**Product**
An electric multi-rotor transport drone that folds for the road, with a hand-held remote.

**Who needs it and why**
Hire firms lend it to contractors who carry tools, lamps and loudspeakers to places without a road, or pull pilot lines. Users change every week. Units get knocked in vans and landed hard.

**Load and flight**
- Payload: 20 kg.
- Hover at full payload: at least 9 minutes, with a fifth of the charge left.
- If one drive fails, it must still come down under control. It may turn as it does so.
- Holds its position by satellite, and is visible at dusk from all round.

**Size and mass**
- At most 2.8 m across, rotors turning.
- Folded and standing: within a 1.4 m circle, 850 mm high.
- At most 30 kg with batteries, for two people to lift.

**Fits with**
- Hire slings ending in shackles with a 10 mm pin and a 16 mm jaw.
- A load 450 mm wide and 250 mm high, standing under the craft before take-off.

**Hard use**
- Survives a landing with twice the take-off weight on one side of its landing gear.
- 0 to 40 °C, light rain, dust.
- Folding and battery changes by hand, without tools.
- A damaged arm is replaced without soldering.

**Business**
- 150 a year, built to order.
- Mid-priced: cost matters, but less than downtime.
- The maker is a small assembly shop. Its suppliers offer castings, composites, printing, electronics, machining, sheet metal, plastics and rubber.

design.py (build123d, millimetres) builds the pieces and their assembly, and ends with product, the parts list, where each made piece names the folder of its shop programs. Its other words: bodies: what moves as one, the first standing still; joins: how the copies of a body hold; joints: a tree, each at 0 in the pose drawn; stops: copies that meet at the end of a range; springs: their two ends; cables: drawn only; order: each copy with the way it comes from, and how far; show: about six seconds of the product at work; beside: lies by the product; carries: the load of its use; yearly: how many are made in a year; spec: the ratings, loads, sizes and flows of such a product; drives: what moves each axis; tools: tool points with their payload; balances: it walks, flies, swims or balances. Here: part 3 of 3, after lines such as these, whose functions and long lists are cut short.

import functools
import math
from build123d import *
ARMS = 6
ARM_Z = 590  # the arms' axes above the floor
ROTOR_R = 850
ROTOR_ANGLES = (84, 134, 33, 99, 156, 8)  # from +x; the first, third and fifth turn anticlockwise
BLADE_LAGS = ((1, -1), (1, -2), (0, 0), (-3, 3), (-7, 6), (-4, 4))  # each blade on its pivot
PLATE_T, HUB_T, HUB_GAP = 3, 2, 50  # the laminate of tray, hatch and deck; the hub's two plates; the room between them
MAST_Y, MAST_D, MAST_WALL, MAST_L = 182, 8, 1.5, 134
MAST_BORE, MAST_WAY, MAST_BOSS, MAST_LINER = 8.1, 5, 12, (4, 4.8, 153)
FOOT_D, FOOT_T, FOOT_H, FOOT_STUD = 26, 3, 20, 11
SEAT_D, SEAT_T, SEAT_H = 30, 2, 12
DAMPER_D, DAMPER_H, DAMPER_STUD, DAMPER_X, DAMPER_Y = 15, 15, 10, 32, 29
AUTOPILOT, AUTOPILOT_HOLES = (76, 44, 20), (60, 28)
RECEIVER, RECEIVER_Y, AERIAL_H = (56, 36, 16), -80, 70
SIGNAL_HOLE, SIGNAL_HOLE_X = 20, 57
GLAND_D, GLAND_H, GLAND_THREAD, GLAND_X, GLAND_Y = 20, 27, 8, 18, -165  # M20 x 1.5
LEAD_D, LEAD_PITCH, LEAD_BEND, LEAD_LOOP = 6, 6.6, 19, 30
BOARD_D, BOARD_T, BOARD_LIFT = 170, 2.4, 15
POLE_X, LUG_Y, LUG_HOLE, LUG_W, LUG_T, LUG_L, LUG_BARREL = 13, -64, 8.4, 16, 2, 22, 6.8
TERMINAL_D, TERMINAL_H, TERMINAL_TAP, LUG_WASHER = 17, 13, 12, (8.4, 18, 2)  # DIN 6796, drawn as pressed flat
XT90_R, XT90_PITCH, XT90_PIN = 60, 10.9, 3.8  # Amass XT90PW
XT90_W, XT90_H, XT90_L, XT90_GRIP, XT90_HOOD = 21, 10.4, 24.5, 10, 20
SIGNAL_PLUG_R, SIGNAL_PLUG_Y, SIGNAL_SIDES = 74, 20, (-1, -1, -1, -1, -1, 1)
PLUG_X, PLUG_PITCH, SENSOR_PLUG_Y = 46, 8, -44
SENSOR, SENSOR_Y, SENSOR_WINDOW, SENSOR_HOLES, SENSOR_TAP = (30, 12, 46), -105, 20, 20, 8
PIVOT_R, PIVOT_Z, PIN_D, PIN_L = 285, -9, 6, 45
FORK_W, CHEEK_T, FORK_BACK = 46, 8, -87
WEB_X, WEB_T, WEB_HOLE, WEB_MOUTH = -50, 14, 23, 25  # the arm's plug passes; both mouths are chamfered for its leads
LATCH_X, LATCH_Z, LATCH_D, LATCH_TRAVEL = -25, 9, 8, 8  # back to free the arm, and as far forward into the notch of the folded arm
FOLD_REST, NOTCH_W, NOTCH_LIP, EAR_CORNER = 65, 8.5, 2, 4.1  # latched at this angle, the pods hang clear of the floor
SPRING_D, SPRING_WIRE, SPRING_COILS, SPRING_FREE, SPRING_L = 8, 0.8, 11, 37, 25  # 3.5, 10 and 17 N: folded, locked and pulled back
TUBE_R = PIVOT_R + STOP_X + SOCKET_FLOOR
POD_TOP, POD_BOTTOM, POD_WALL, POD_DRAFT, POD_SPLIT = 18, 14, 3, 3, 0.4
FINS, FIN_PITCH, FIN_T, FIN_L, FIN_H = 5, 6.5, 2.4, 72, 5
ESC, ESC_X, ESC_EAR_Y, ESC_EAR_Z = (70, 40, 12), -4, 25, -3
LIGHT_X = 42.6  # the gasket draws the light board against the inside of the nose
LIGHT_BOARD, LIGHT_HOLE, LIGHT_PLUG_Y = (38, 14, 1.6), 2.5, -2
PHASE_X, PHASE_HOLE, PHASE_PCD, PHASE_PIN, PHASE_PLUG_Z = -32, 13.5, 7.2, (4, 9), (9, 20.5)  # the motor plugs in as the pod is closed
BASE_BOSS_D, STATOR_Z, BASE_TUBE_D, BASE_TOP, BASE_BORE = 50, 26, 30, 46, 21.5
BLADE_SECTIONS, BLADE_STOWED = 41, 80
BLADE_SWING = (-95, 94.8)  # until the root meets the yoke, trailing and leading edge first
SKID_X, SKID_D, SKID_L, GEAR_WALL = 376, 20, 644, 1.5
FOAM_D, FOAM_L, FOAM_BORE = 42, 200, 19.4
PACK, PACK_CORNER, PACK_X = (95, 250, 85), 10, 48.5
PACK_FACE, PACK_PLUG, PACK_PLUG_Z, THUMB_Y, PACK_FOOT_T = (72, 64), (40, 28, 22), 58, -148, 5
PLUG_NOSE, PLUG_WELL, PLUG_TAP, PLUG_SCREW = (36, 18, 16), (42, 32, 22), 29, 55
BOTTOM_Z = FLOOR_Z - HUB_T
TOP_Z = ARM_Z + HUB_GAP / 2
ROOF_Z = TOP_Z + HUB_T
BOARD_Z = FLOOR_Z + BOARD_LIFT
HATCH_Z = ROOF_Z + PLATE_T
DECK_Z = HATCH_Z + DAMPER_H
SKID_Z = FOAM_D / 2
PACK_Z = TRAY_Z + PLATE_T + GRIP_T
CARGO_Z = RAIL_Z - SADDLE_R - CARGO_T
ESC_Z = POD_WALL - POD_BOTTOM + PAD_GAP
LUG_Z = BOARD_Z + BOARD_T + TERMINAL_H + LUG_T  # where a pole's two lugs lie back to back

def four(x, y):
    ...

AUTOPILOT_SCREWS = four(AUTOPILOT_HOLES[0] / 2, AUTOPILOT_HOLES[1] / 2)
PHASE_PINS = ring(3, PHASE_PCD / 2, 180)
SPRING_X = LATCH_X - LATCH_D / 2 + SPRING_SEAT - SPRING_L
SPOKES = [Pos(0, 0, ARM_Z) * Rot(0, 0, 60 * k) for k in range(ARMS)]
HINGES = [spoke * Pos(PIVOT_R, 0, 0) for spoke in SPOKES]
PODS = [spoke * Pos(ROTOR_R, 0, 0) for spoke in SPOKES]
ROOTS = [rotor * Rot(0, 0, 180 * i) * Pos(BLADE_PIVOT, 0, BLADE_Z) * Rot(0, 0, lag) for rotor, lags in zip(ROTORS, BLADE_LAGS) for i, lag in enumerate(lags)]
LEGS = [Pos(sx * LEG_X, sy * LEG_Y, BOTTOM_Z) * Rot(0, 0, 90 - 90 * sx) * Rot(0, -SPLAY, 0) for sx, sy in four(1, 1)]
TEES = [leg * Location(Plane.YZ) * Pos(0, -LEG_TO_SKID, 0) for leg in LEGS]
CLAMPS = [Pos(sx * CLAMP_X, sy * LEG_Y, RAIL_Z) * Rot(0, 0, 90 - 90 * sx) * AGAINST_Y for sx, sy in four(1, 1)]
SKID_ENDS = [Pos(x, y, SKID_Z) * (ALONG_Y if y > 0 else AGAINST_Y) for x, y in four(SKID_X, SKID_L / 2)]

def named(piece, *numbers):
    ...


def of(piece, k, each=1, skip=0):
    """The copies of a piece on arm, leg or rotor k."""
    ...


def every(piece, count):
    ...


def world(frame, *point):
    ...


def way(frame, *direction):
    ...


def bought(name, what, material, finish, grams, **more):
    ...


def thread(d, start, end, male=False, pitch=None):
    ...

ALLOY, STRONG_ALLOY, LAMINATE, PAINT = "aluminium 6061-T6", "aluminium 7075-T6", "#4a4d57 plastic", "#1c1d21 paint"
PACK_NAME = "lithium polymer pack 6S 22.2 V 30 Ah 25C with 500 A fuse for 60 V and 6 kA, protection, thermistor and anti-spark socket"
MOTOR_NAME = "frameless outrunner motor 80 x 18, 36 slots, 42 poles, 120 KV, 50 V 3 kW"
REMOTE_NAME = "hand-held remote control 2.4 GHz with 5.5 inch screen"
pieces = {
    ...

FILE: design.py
    **bought("Latch guide", "slotted spring pin ISO 8752 3 x 40, heavy duty, stainless", "stainless spring steel 301", "stainless steel", 1.3),
    **bought("Hinge pin", "shoulder screw 6 x 45, M5, ISO 7379, 12.9, zinc flake ISO 10683", "alloy steel 12.9", "zinc flake steel", 13.7, threads=[thread(5, (0, 0, -2.4), (0, 0, -9.5), True)]),
    **bought("Thumb screw", "knurled thumb screw M5 x 12, with collar and locking patch, head 20 x 11.5", "stainless steel 303", "stainless steel", 15.6, threads=[thread(5, (0, 0, 0), (0, 0, -12), True)]),
    **bought("Cargo eye", "eye bolt DIN580 M8, 140 kg, stainless A2", "stainless steel 304", "stainless steel", 47, threads=[thread(8, (0, 0, 0), (0, 0, -13), True)]),
    **bought("Skid plug", "ribbed rubber end plug for tube dia. 20 x 1.5", "rubber EPDM", "black rubber", 2),
    **bought("Signal grommet", "snap-in grommet for a 20 mm hole, 3 mm panel", "PA6", "black plastic", 0.9, flexible=True),
    **bought("Gland", "cable gland M20 x 1.5 with an insert for two 6 mm leads, nylon", "PA6", "black plastic", 13, threads=[thread(GLAND_D, (0, 0, 0), (0, 0, -GLAND_THREAD), True, 1.5)]),
    **bought("Gland nut", "flat gland nut M20 x 1.5, 24 x 3", "brass", "nickel", 4.7, threads=[thread(GLAND_D, (0, 0, 0), (0, 0, 3), pitch=1.5)]),
    **bought("Damper", "silicone gel mount 15 x 15, 1 N/mm, two studs M4 x 10", "silicone", "black rubber", 8,
             threads=[thread(4, (0, 0, 0), (0, 0, -DAMPER_STUD), True), thread(4, (0, 0, DAMPER_H), (0, 0, DAMPER_H + DAMPER_STUD), True)]),
    **bought("Board post", "hexagon standoff M3 x 15, female-female, 5.5 across flats", "brass", "brass", 2.6, threads=[thread(3, (0, 0, 0), (0, 0, BOARD_LIFT))]),
    **bought("Power terminal", "solder-in board terminal with M8 thread, 400 A", "brass, tinned", "tin", 21, threads=[thread(8, (0, 0, TERMINAL_H), (0, 0, TERMINAL_H - TERMINAL_TAP))]),
    **bought("Lug", "crimped cable lug for 10 mm2 and M8, palm 16 wide", "copper, tinned", "tin", 5),
    **bought("Lug washer", "conical spring washer DIN 6796, M8, 8.4 x 18 x 2", "stainless spring steel 301", "stainless steel", 3.1),
    **bought("Board socket", "XT90PW-M board socket, 90 A", "PA6", "yellow plastic", 9),
    **bought("Arm plug", "XT90H-F cable plug, 90 A", "PA6", "yellow plastic", 8),
    **bought("Motor plug", "three-pole motor plug with 4 mm spring pins, 100 A", "PA6", "black plastic", 7),
    **bought("Stator core", MOTOR_NAME, "electrical steel", "steel", 230), **bought("Stator winding", MOTOR_NAME, "copper", "copper", 130),
    **bought("Magnet ring", MOTOR_NAME, "steel ring with neodymium magnets", PAINT, 135),
    **bought("Speed controller", "potted brushless speed controller 14S 80 A, 120 A peak, with motor socket and 12 V lamp output", "aluminium", "black plastic", 85),
    **bought("Thermal pad", "self-adhesive thermal pad 66 x 36 x 1.5", "silicone", "grey rubber", 10),
    **bought("Flight controller", "flight controller 5 V 3 W with two inertial units and barometer", "aluminium", "dark grey paint", 95,
             threads=[thread(3, (x, y, 0), (x, y, 6)) for x, y in AUTOPILOT_SCREWS]),
    **bought("Receiver", "radio receiver 2.4 GHz 12 V 3 W with two aerials", "ABS", "black plastic", 45),
    **bought("Satellite antenna", "GNSS receiver and compass 5 V 0.5 W", "ABS", "#4a4d57 plastic", 35),
    **bought("Current sensor", "Hall current sensor 400 A, 5 V, window 20", "PBT", "blue plastic", 30,
             threads=[thread(3, (s * SENSOR_HOLES / 2, 0, 0), (s * SENSOR_HOLES / 2, 0, SENSOR_TAP)) for s in (1, -1)]),
    **bought("Pack", PACK_NAME, "ABS", "#1683e0 plastic", 3760),
    **bought("Pack front", PACK_NAME, "ABS", "black plastic", 70,
             threads=[thread(5, *((0, depth - PACK[1] / 2, PACK_PLUG_Z) for depth in (PLUG_NOSE[1] + 0.2, PLUG_TAP)))]),
    **bought("Pack plug", "anti-spark battery plug, two poles, 400 A, for a jack screw", "PA6", "black plastic", 70),
    **bought("Plug screw", "captive knurled jack screw M5 x 55, with locking patch, head 16 x 6", "stainless steel 303", "blackened steel", 18,
             threads=[thread(5, (0, 0, 12 - PLUG_SCREW), (0, 0, -PLUG_SCREW), True)]),
    **bought("Strap", "hook-and-loop battery strap 25 x 700", "fabric", "black fabric", 14, flexible=True),
    **bought("Remote", REMOTE_NAME, "ABS", "#26272a plastic", 470), **bought("Remote screen", REMOTE_NAME, "glass", "#8fa39a plastic", 57),
    **bought("Remote key", REMOTE_NAME, "ABS", "light grey plastic", 1)}

Z, MINUS_Z = (0, 0, 1), (0, 0, -1)
EACH_ARM = range(ARMS)


def blades(k):
    return of("Blade CW" if k % 2 else "Blade CCW", k // 2, 2)


def one(piece, k):
    return f"{piece}-{k + 1}"


def fitted(k, **counts):
    """The copies on arm k of the pieces named, with underscores for spaces."""
    return [copy for piece, each in counts.items() for copy in of(piece.replace("_", " "), k, each)]


bodies, joints, stops, springs, drives, stowed = {"frame": []}, [], [], [], [], {}
skid_x, skid_z = SKID_X - PIVOT_R, ARM_Z + PIVOT_Z - SKID_Z
ON_SKID = math.degrees(math.atan2(skid_z, skid_x) - math.asin((SKID_D / 2 + POD_BOTTOM + FIN_H + PIVOT_Z) / math.hypot(skid_x, skid_z)))

for k, n in enumerate(range(1, ARMS + 1)):
    arm, latch, rotor, spin = f"arm {n}", f"latch {n}", f"rotor {n}", -1 if k % 2 else 1
    bodies[latch] = fitted(k, Latch_bar=1, Latch_guide=1, Latch_knob=2)
    bodies[arm] = fitted(k, Socket=1, Hinge_bush=2, Pinch_screw=2, Tube_lock_screw=1, Arm_tube=1, Pod_top=1, Pod_bottom=1, Pod_gasket=2, Sleeve_screw=4,
                         Pod_screw=4, Thermal_pad=1, Speed_controller=1, Controller_screw=2, Lens=1, Lens_gasket=1, Light_board=1, Lens_screw=2, Motor_base=1,
                         Motor_plug=1, Motor_screw=4, Stator_core=1, Stator_winding=1, Bearing_outer_ring=2)
    bodies[rotor] = fitted(k, Bearing_inner_ring=2, Bearing_spacer=1, Motor_shaft=1, Bell=1, Magnet_ring=1, Shim=1, Retainer_washer=1, Retainer_screw=1,
                           Propeller_yoke=1, Propeller_cap=1, Propeller_screw=4, Blade_pin=2, Blade_bolt=2, Blade_washer=4, Blade_spring=2)
    # On its skids the craft is folded to FOLD_REST, where the latch locks each arm again. Over a bench's edge, with the latch pulled, an arm goes right down; a side arm as far as the skid
    fold = 90 if k % 3 else round(ON_SKID, 1)
    across = (60 * k - ROTOR_ANGLES[k] + 180) % 180 - 90
    inward = 1 if (ROTOR_ANGLES[k] + across - 60 * k) % 360 == 90 else -1
    stow = {rotor: spin * across, **{f"blade {n}{side}": s * inward * BLADE_STOWED - lag for side, s, lag in zip("ab", (1, -1), BLADE_LAGS[k])}}
    stowed.update(stow)
    joints += [
        {"name": latch, "type": "slide", "on": "frame", "moves": latch, "at": world(HINGES[k], LATCH_X, 0, LATCH_Z), "axis": way(HINGES[k], -1, 0, 0),
         "range": [-LATCH_TRAVEL, LATCH_TRAVEL], "after": {**stow, f"fold {n}": FOLD_REST}},
        {"name": f"fold {n}", "type": "hinge", "on": "frame", "moves": arm, "at": world(HINGES[k], 0, 0, PIVOT_Z), "axis": way(HINGES[k], 0, 1, 0), "range": [0, fold],
         "after": {latch: LATCH_TRAVEL, **stow}, "holds_by": fitted(k, Latch_bar=1, Socket=1)},
        {"name": rotor, "type": "hinge", "on": arm, "moves": rotor, "at": world(PODS[k], 0, 0, STATOR_Z), "axis": [0, 0, spin]}]
    stops += [*({"joint": latch, "at": s * LATCH_TRAVEL, "between": fitted(k, Latch_bar=1, Fork=1)} for s in (1, -1)),
              {"joint": f"fold {n}", "at": 0, "between": fitted(k, Socket=1, Fork=1)},
              {"joint": f"fold {n}", "at": fold, "between": fitted(k, Socket=1, Fork=1) if k % 3 else [one("Pod bottom", k), one("Skid", k // 3)]}]
    springs += [{"copy": one("Latch spring", k), "from": ["frame", world(HINGES[k], SPRING_X, 0, LATCH_Z)], "to": [latch, world(HINGES[k], SPRING_X + SPRING_L, 0, LATCH_Z)]}]
    drives += [{"joint": rotor, "by": fitted(k, Stator_core=1, Magnet_ring=1), "rated": 3.4, "peak": 6, "speed": 27000, "brake": False}]
    for i, lag in enumerate(BLADE_LAGS[k]):
        blade = f"blade {n}{'ab'[i]}"
        bodies[blade], swing = [blades(k)[i], of("Blade bush", k, 2)[i]], sorted(round(spin * angle - lag, 1) for angle in BLADE_SWING)
        stops += [{"joint": blade, "at": angle, "between": [blades(k)[i], one("Propeller yoke", k)]} for angle in swing]
        joints += [{"name": blade, "type": "hinge", "on": rotor, "moves": blade, "at": world(ROOTS[2 * k + i], 0, 0, 0), "axis": Z,
                    "range": swing, "holds_by": [of("Blade washer", k, 4)[i + 2], blades(k)[i]]}]

joins = [
    *[[nut, "Top plate-1", "press"] for nut in every("Dome nut", 4)], *[[nut, "Tray-1", "press"] for nut in every("Tray nut", 2)],
    ["Mast-1", "Mast foot-1", "glue"], ["Antenna seat-1", "Mast-1", "glue"], ["Mast liner-1", "Antenna seat-1", "glue"], ["Grip pad-1", "Tray-1", "glue"],
    ["Satellite antenna-1", "Antenna seat-1", "glue"], ["Receiver-1", "Hatch-1", "glue"],  # on foam tape
    *[[grommet, "Hatch-1", "snap"] for grommet in every("Signal grommet", 2)],
    *[[terminal, "Power board-1", "solder"] for terminal in every("Power terminal", 2)]]
for k in EACH_ARM:
    joins += [[*fitted(k, Board_socket=1), "Power board-1", "solder"],
              [*fitted(k, Arm_plug=1, Board_socket=1), "press"],  # held by its spring contacts, and pulled by hand
              [*fitted(k, Arm_tube=1, Socket=1), "clamp"], [*fitted(k, Arm_tube=1, Pod_top=1), "clamp"], [*fitted(k, Arm_tube=1, Pod_bottom=1), "clamp"],
              [*fitted(k, Stator_core=1, Motor_base=1), "glue"], [*fitted(k, Magnet_ring=1, Bell=1), "glue"],  # retaining compound for 180 C
              [*fitted(k, Motor_shaft=1, Bell=1), "press"], [*fitted(k, Latch_guide=1, Latch_bar=1), "press"], [*fitted(k, Thermal_pad=1, Pod_bottom=1), "glue"],
              [*fitted(k, Motor_plug=1, Motor_base=1), "glue"], [*fitted(k, Lens_gasket=1, Lens=1), "glue"],
              *[[bush, blade, "glue"] for bush, blade in zip(of("Blade bush", k, 2), blades(k))]]
    for part, seat in (("Hinge bush", "Socket"), ("Bearing outer ring", "Motor base"), ("Bearing inner ring", "Motor shaft"), ("Fork dowel", "Fork"), ("Blade pin", "Propeller yoke")):
        joins += [[copy, one(seat, k), "press"] for copy in of(part, k, 2)]
for i, (sx, sy) in enumerate(four(1, 1)):
    skid, rail, leg = one("Skid", sx < 0), one("Rail", sy < 0), one("Leg", i)
    joins += [[leg, one("Leg bracket", i), "clamp"], [rail, one("Rail saddle", i), "clamp"],
              [one("Skid plug", i), skid, "press"], [one("Skid sleeve", i), skid, "press"],  # both are only pushed on by hand
              *[[leg, half, "clamp"] for half in of("Tee half", i, 2)],
              *[[held, half, "clamp"] for half in fitted(i, Leg_clamp_front=1, Leg_clamp_back=1) for held in (leg, rail)]]


def cable(d, colour, *through, frame=Pos()):
    return {"d": d, "finish": f"{colour} rubber", "through": [[body, world(frame, *point), way(frame, *heading)] for body, point, heading in through]}


# Rails
#   44.4 V (50.4 V full): the two packs in series; 132 A in hover at 46 kg, 210 A at the drives' rating, 385 A briefly. Their 400 A plugs are screwed in.
#     Paired 8 AWG silicone leads are gripped in glands and bolted to the board's two 400 A terminals; the minus pair passes through the current sensor.
#     Each arm has an 80 A fuse of its own on the board, so that a fault stops one rotor only; a 500 A fuse in each pack, ahead of its socket, opens on a short in the common path.
#   12 V, 2 A: a regulator on the power board, fused at both ends; it feeds the receiver.
#   5 V, 3 A: two fused regulators on the power board, set to 5.3 V ahead of the diodes that join them; they feed the flight controller and the current sensor,
#     and through the controller the antenna.
#   The hub is vented: the board has a conformal coat, the small plugs are filled with silicone grease, and the terminals are sealed with brush-on rubber once tight.
# Drives, sensors and stop
#   Each rotor: 76 N at 3170 rpm and 2.6 N m in hover; 157 N at 4500 rpm, 5.4 N m and 64 A, where the controller limits it.
#   Each motor: a three-pole plug in the socket of its 80 A speed controller, which has a 12 AWG pair from a 90 A XT90 socket and a signal lead from the power board.
#     The three leads lie in a loop in the hub, which gives the 18 mm that folding takes; over the hinge they share a braided sleeve
#   Each light board: 12 V from its speed controller. There are no brakes or encoders; each bell is its motor's fan.
#   Current sensor and pack voltage: through the power board to the flight controller. Antenna and receiver: a lead each to the flight controller.
#   Stop: the remote's guarded stop command cuts all six signals, and a speed controller without its signal stops; a pack's plug isolates the craft.
X, Y, MINUS_X, MINUS_Y = (1, 0, 0), (0, 1, 0), (-1, 0, 0), (0, -1, 0)
cables, board_top, pilot_z = [], BOARD_Z + BOARD_T, DECK_Z + PLATE_T + AUTOPILOT[2] / 2
for k in EACH_ARM:
    arm, side, esc_back = f"arm {k + 1}", SIGNAL_SIDES[k], ROTOR_R + ESC_X - ESC[0] / 2
    plug = (XT90_R + XT90_L + XT90_HOOD, board_top + XT90_H / 2 - ARM_Z)
    for d, colour, start, lane in ((4.5, "black", (plug[0], XT90_PITCH / 2, plug[1]), 2.4 - 1.6 * side), (4.5, "red", (plug[0], -XT90_PITCH / 2, plug[1]), -2.4 - 1.6 * side),
                                   (3, "white", (SIGNAL_PLUG_R + 5, side * SIGNAL_PLUG_Y, plug[1] - 2), 5 * side)):
        cables.append(cable(d, colour, ("frame", start, X), ("frame", (152, lane - LEAD_LOOP, 12), X), ("frame", (PIVOT_R + FORK_BACK + 8, lane, PIVOT_Z + 3), X),
                            ("frame", (PIVOT_R + WEB_X, lane, PIVOT_Z), X), (arm, (TUBE_R, lane, 5), X), (arm, (TUBE_R + 100, lane, -4), X), (arm, (esc_back, lane, -4), X), frame=SPOKES[k]))
    for (x, y), colour in zip(PHASE_PINS, ("yellow", "blue", "orange")):
        cables.append(cable(4.5, colour, (arm, (PHASE_X + x, y, PHASE_PLUG_Z[1]), Z), (arm, (PHASE_X + x, y, STATOR_Z - 3), Z), frame=PODS[k]))
    for y, colour in ((0.8, "red"), (-0.8, "black")):
        cables.append(cable(1.4, colour, (arm, (0, y, ESC_Z + ESC[2]), Z), (arm, (6, y, 8), X), (arm, (20, y, 8), X), (arm, (LIGHT_X - LIGHT_BOARD[2], y, LIGHT_PLUG_Y), X), frame=PODS[k]))
plug_top, link, gland_top = PACK_Z + PACK_PLUG_Z + PACK_PLUG[2] / 2, PACK_X - 14, BOTTOM_Z + GLAND_THREAD
for upper in (1, -1):
    lead, bend = -upper * LEAD_PITCH / 2, LEAD_BEND + (upper > 0) * LEAD_PITCH
    y, plug_y, z = GLAND_Y + lead, lead - (PACK[1] + PACK_PLUG[1]) / 2, LUG_Z + upper * (LUG_BARREL / 2 + 0.1)
    for s, colour in ((1, "red"), (-1, "black")):
        cables.append(cable(LEAD_D, colour, ("frame", (s * (PACK_X + 12), plug_y, plug_top), Z), ("frame", (s * GLAND_X, y, BOTTOM_Z - GLAND_H), Z), ("frame", (s * GLAND_X, y, gland_top), Z),
                            ("frame", (s * GLAND_X, y + bend, gland_top + bend), Y), ("frame", (s * POLE_X, SENSOR_Y - SENSOR[1] / 2, z), Y), ("frame", (s * POLE_X, LUG_Y - LUG_L, z), Y)))
    cables.append(cable(LEAD_D, "black", ("frame", (link, plug_y, plug_top), Z), ("frame", (0, plug_y, plug_top + link), MINUS_X), ("frame", (-link, plug_y, plug_top), MINUS_Z)))
pilot_x, hole_x, radio_y, radio_z = AUTOPILOT[0] / 2, SIGNAL_HOLE_X - 1, RECEIVER_Y + RECEIVER[1] / 2, HATCH_Z + RECEIVER[2] / 2
liner_end = ROOF_Z + FOOT_T + MAST_L + SEAT_T - MAST_LINER[2]
cables += [
    *[cable(4, "grey", ("frame", (pilot_x, 8 * s, pilot_z), X), ("frame", (hole_x, 4 * s, pilot_z - 19), MINUS_Z), ("frame", (hole_x, 4 * s, TOP_Z), MINUS_Z),
            ("frame", (PLUG_X, 4 * s, board_top + 7), MINUS_Z)) for s in (1, -1)],
    cable(3, "red", ("frame", (-PLUG_X, -4, board_top + 7), Z), ("frame", (-hole_x, -4, TOP_Z), Z), ("frame", (-hole_x, -4, HATCH_Z + 4), Z), ("frame", (-hole_x, -22, HATCH_Z + 22), MINUS_Y),
          ("frame", (-20, radio_y, radio_z), MINUS_Y)),
    cable(3, "grey", ("frame", (10, radio_y, radio_z), Y), ("frame", (10, -AUTOPILOT[1] / 2, pilot_z), Y)),
    cable(3, "black", ("frame", (0, MAST_Y, ROOF_Z + FOOT_T + MAST_L + SEAT_T), MINUS_Z), ("frame", (0, MAST_Y, liner_end), MINUS_Z), ("frame", (0, MAST_Y - 12, liner_end - 12), MINUS_Y),
          ("frame", (-hole_x, 18, ROOF_Z - 14), MINUS_Y), ("frame", (-hole_x, 4, ROOF_Z), Z), ("frame", (-hole_x, 4, pilot_z - 19), Z), ("frame", (-pilot_x, 8, pilot_z), X)),
    cable(3, "grey", ("frame", (-2, SENSOR_Y + SENSOR[1] / 2, board_top + 4), Y), ("frame", (0, LUG_Y - TERMINAL_D, board_top + 3), Y), ("frame", (0, SENSOR_PLUG_Y - 3, board_top + 2.5), Y))]


def put(names, frame=Pos(), heading=None, travel=40, **more):
    """A step of the assembly; heading is the way that the pieces come from, in that frame."""
    return {"put": [names] if isinstance(names, str) else names, **({"from": way(frame, *heading), "travel": travel} if heading else {}), **more}


def above(names, travel=40):
    return put(names, heading=Z, travel=travel)


def below(names, travel=40):
    return put(names, heading=MINUS_Z, travel=travel)


def group(name, *steps):
    return {"group": name, "steps": list(steps)}


def arm_steps(k):
    hinge, n, at = HINGES[k], k + 1, functools.partial(fitted, k)
    bearings, bushes, knobs = list(zip(at(Bearing_outer_ring=2), at(Bearing_inner_ring=2))), at(Hinge_bush=2), at(Latch_knob=2)
    return [
        group(f"bell {n}", put(at(Bell=1)), above(at(Motor_shaft=1), 50), below(at(Magnet_ring=1))),
        group(f"pod top {n}", put(at(Motor_base=1)), below(list(bearings[0])), above(at(Bearing_spacer=1)), above(list(bearings[1])), below(at(Motor_plug=1)),
              above(at(Stator_core=1, Stator_winding=1)), above(at(Shim=1)),
              above(f"@bell {n}", 50), below(at(Retainer_washer=1)), below(at(Retainer_screw=1)), below(at(Pod_top=1)), below(at(Motor_screw=4))),
        group(f"lamp {n}", put(at(Lens=1)), put(at(Lens_gasket=1), hinge, MINUS_X), put(at(Light_board=1), hinge, MINUS_X), put(at(Lens_screw=2), hinge, MINUS_X)),
        group(f"pod bottom {n}", put(at(Pod_bottom=1)), above(at(Thermal_pad=1)), above(at(Speed_controller=1)), above(at(Controller_screw=2)),
              above(at(Pod_gasket=2)), above(f"@lamp {n}")),
        group(f"socket {n}", put(at(Socket=1)), put(bushes[0], hinge, Y), put(bushes[1], hinge, MINUS_Y), put(at(Arm_tube=1), hinge, X, 60),
              below(at(Tube_lock_screw=1, Pinch_screw=2)), below(f"@pod bottom {n}", 50), above(f"@pod top {n}", 50), above(at(Sleeve_screw=4)), below(at(Pod_screw=4))),
        put(at(Latch_spring=1), hinge, X, 70), put(at(Latch_bar=1), hinge, MINUS_Y, 70), put(at(Latch_guide=1), hinge, X, 80), put(knobs[0], hinge, Y), put(knobs[1], hinge, MINUS_Y),
        put(f"@socket {n}", hinge, X, 60), put(at(Hinge_pin=1), hinge, MINUS_Y, 70), put(at(Hinge_washer=1), hinge, Y), put(at(Hinge_nut=1), hinge, Y),
        put(at(Arm_plug=1), path=[way(hinge, XT90_GRIP, 0, 0), [0, 0, XT90_H + 2], way(hinge, -25, 0, 0), [0, 0, 50]])]  # through the hatch's opening


def fork_steps(k):
    return [group(f"fork {k + 1}", put(one("Fork", k)), below(of("Fork dowel", k, 2))), above(f"@fork {k + 1}"), below(of("Fork screw", k, 6))]


def panel_steps(k):
    left, right = of("Panel screw", k, 4)[:2], of("Panel screw", (k + 1) % ARMS, 4)[2:]
    return [put(one("Side panel", k), SPOKES[k] * Rot(0, 0, 30), X, 60), put(left, SPOKES[k], Y), put(right, SPOKES[(k + 1) % ARMS], MINUS_Y)]


def leg_steps(i):
    clamp, leg = CLAMPS[i], LEGS[i]
    return [put(one("Leg clamp back", i), clamp, MINUS_Z, 30), put(one("Leg", i), clamp, Z, 40), put(one("Leg clamp front", i), clamp, Z, 30),
            put(of("Clamp screw", i, 1, 8) + of("Cross bolt", i, 2, 8), clamp, Z, 45), put(of("Clamp nut", i, 1, 8) + of("Cross nut", i, 2, 8), clamp, MINUS_Z, 20),
            put(one("Leg bracket", i), leg, Z, 50), put(of("Cross bolt", i, 1, 16) + of("Pinch screw", i, 1, 2 * ARMS), leg, MINUS_Y, 45), put(of("Cross nut", i, 1, 16), leg, Y, 20),
            put(of("Tee half", i, 2)[1], TEES[i], MINUS_Z, 30)]


def skid_steps(n, legs):
    return [group(f"skid {n}", put(f"Skid-{n}"), *[put(one(piece, i), SKID_ENDS[i], Z, FOAM_L + 10) for i in legs for piece in ("Skid sleeve", "Skid plug")]),
            put(f"@skid {n}", TEES[legs[0]], Z, 50),
            *[step for i in legs for step in (put(of("Tee half", i, 2)[0], TEES[i], Z, 30), put(of("Clamp screw", i, 2) + of("Cross bolt", i, 2), TEES[i], Z, 45),
                                              put(of("Clamp nut", i, 2) + of("Cross nut", i, 2), TEES[i], MINUS_Z, 20))]]


def propeller_steps(k):
    washers = of("Blade washer", k, 4)
    return [group(f"yoke {k + 1}", put(one("Propeller yoke", k)), below(of("Blade pin", k, 2))), above(f"@yoke {k + 1}"), above(washers[:2]),
            *[step for blade, bush in zip(blades(k), of("Blade bush", k, 2)) for step in (group(f"bushed {blade}", put(blade), above(bush)), above(f"@bushed {blade}"))],
            above(washers[2:]), above(of("Blade spring", k, 2)), above(one("Propeller cap", k)),
            above(fitted(k, Propeller_screw=4, Blade_bolt=2))]


REMOTE_PARTS = ["Remote-1", "Remote screen-1", *every("Remote key", 3)]
order = [
    put("Tray-1"), below(every("Tray nut", 2)),
    *[step for n, saddles in ((1, (1, 2)), (2, (4, 3))) for step in (
        group(f"rail {n}", put(f"Rail-{n}"), *[put(f"Rail saddle-{i}", heading=heading, travel=180) for i, heading in zip(saddles, (X, MINUS_X))]), below(f"@rail {n}"))],
    above(every("Tray screw", 4)), above("Grip pad-1"),
    group("cargo", put("Cargo plate-1"), below("Cargo eye-1"), above("Cargo nut-1")), below("@cargo"), below(every("Cargo bolt", 4)),
    *[step for i in range(4) for step in leg_steps(i)], *skid_steps(1, (0, 3)), *skid_steps(2, (1, 2)),
    group("board", put("Power board-1"), above(every("Board socket", ARMS) + every("Power terminal", 2))),
    group("floor", put("Bottom plate-1"), below(every("Gland", 2)), above(every("Gland nut", 2)), above(every("Post", 12)), below(every("Post screw", 12)),
          above(every("Board post", 4) + ["Current sensor-1"]), below(of("Avionics screw", 0, 6, 4)), above("@board"), above(of("Avionics screw", 0, 4, 10)),
          above(named("Lug", 1, 3)), above(named("Lug", 2, 4)), above(every("Lug washer", 2)), above(every("Lug bolt", 2)), *[step for k in EACH_ARM for step in fork_steps(k)]),
    above("@floor"), above(every("Bracket screw", 12)),
    group("deck", put("Deck-1"), above("Flight controller-1"), below(every("Avionics screw", 4))),
    group("hatch", put("Hatch-1"), above(every("Signal grommet", 2)), above(every("Damper", 4)), below(every("Damper nut", 4)),
          above("@deck"), above(of("Damper nut", 1, 4)), above("Receiver-1")),
    group("roof", put("Top plate-1"), below(every("Dome nut", 4)), above("Mast foot-1"), below("Mast nut-1")),
    above("@roof"), above(of("Fork screw", 1, 6 * ARMS) + of("Post screw", 2, ARMS)),
    *[step for steps in (panel_steps, arm_steps) for k in EACH_ARM for step in steps(k)],
    above("Mast-1"), above("Antenna seat-1"), above("Mast liner-1", 160), above("Satellite antenna-1"), above("@hatch"), above(every("Hatch screw", ARMS), 110),
    above("Dome seal-1", 160), above(every("Dome spacer", 4)), above("Dome-1", 170), above(every("Dome screw", 4)),
    *[put(fitted(i, Pack=1, Pack_front=1), path=[[0, 0, 3], [0, -300, 0]]) for i in range(2)], above(every("Thumb screw", 2), 15),
    *[put(strap, in_place="threaded") for strap in every("Strap", 2)], put(every("Pack plug", 2), heading=MINUS_Y, travel=50), put(every("Plug screw", 2), heading=MINUS_Y, travel=60),
    *[step for k in EACH_ARM for step in propeller_steps(k)],
    above(REMOTE_PARTS)]

SPIN, FOLDS, LATCHES = ([f"{joint} {k + 1}" for k in EACH_ARM] for joint in ("rotor", "fold", "latch"))
product = {
    "name": "Heavy-lift folding hexacopter", "yearly": 150, "pieces": pieces, "bodies": bodies, "joins": joins, "joints": joints, "stops": stops,
    "springs": springs, "drives": drives, "cables": cables, "order": order, "balances": True, "beside": REMOTE_PARTS,
    "tools": [{"on": "Cargo eye-1", "at": [0, 0, CARGO_Z - 28], "payload_kg": 20}],
    "carries": [{"on": ["Cargo eye-1"], "newtons": 196}],
    "spec": {"grams": 23500, "volts": 50.4, "watts": 5900,
             "loads": [{"on": "Pod top-1", "newtons": 157, "way": Z}]},  # a rotor's full thrust
    "show": [
        {"move": {**stowed, **dict.fromkeys(LATCHES, LATCH_TRAVEL)}, "seconds": 0.7},
        {"move": dict.fromkeys(FOLDS, FOLD_REST), "seconds": 0.9},
        {"move": dict.fromkeys(LATCHES, -LATCH_TRAVEL), "seconds": 0.3},
        {"move": dict.fromkeys(LATCHES, LATCH_TRAVEL), "seconds": 0.3},
        {"move": dict.fromkeys(FOLDS, 0), "seconds": 0.9},
        {"move": dict.fromkeys([*stowed, *LATCHES], 0), "seconds": 0.7},
        {"light": True, "move": dict.fromkeys(SPIN, 360), "seconds": 1},
        {"move": dict.fromkeys(SPIN, 2160), "seconds": 2, "steady": True}]}
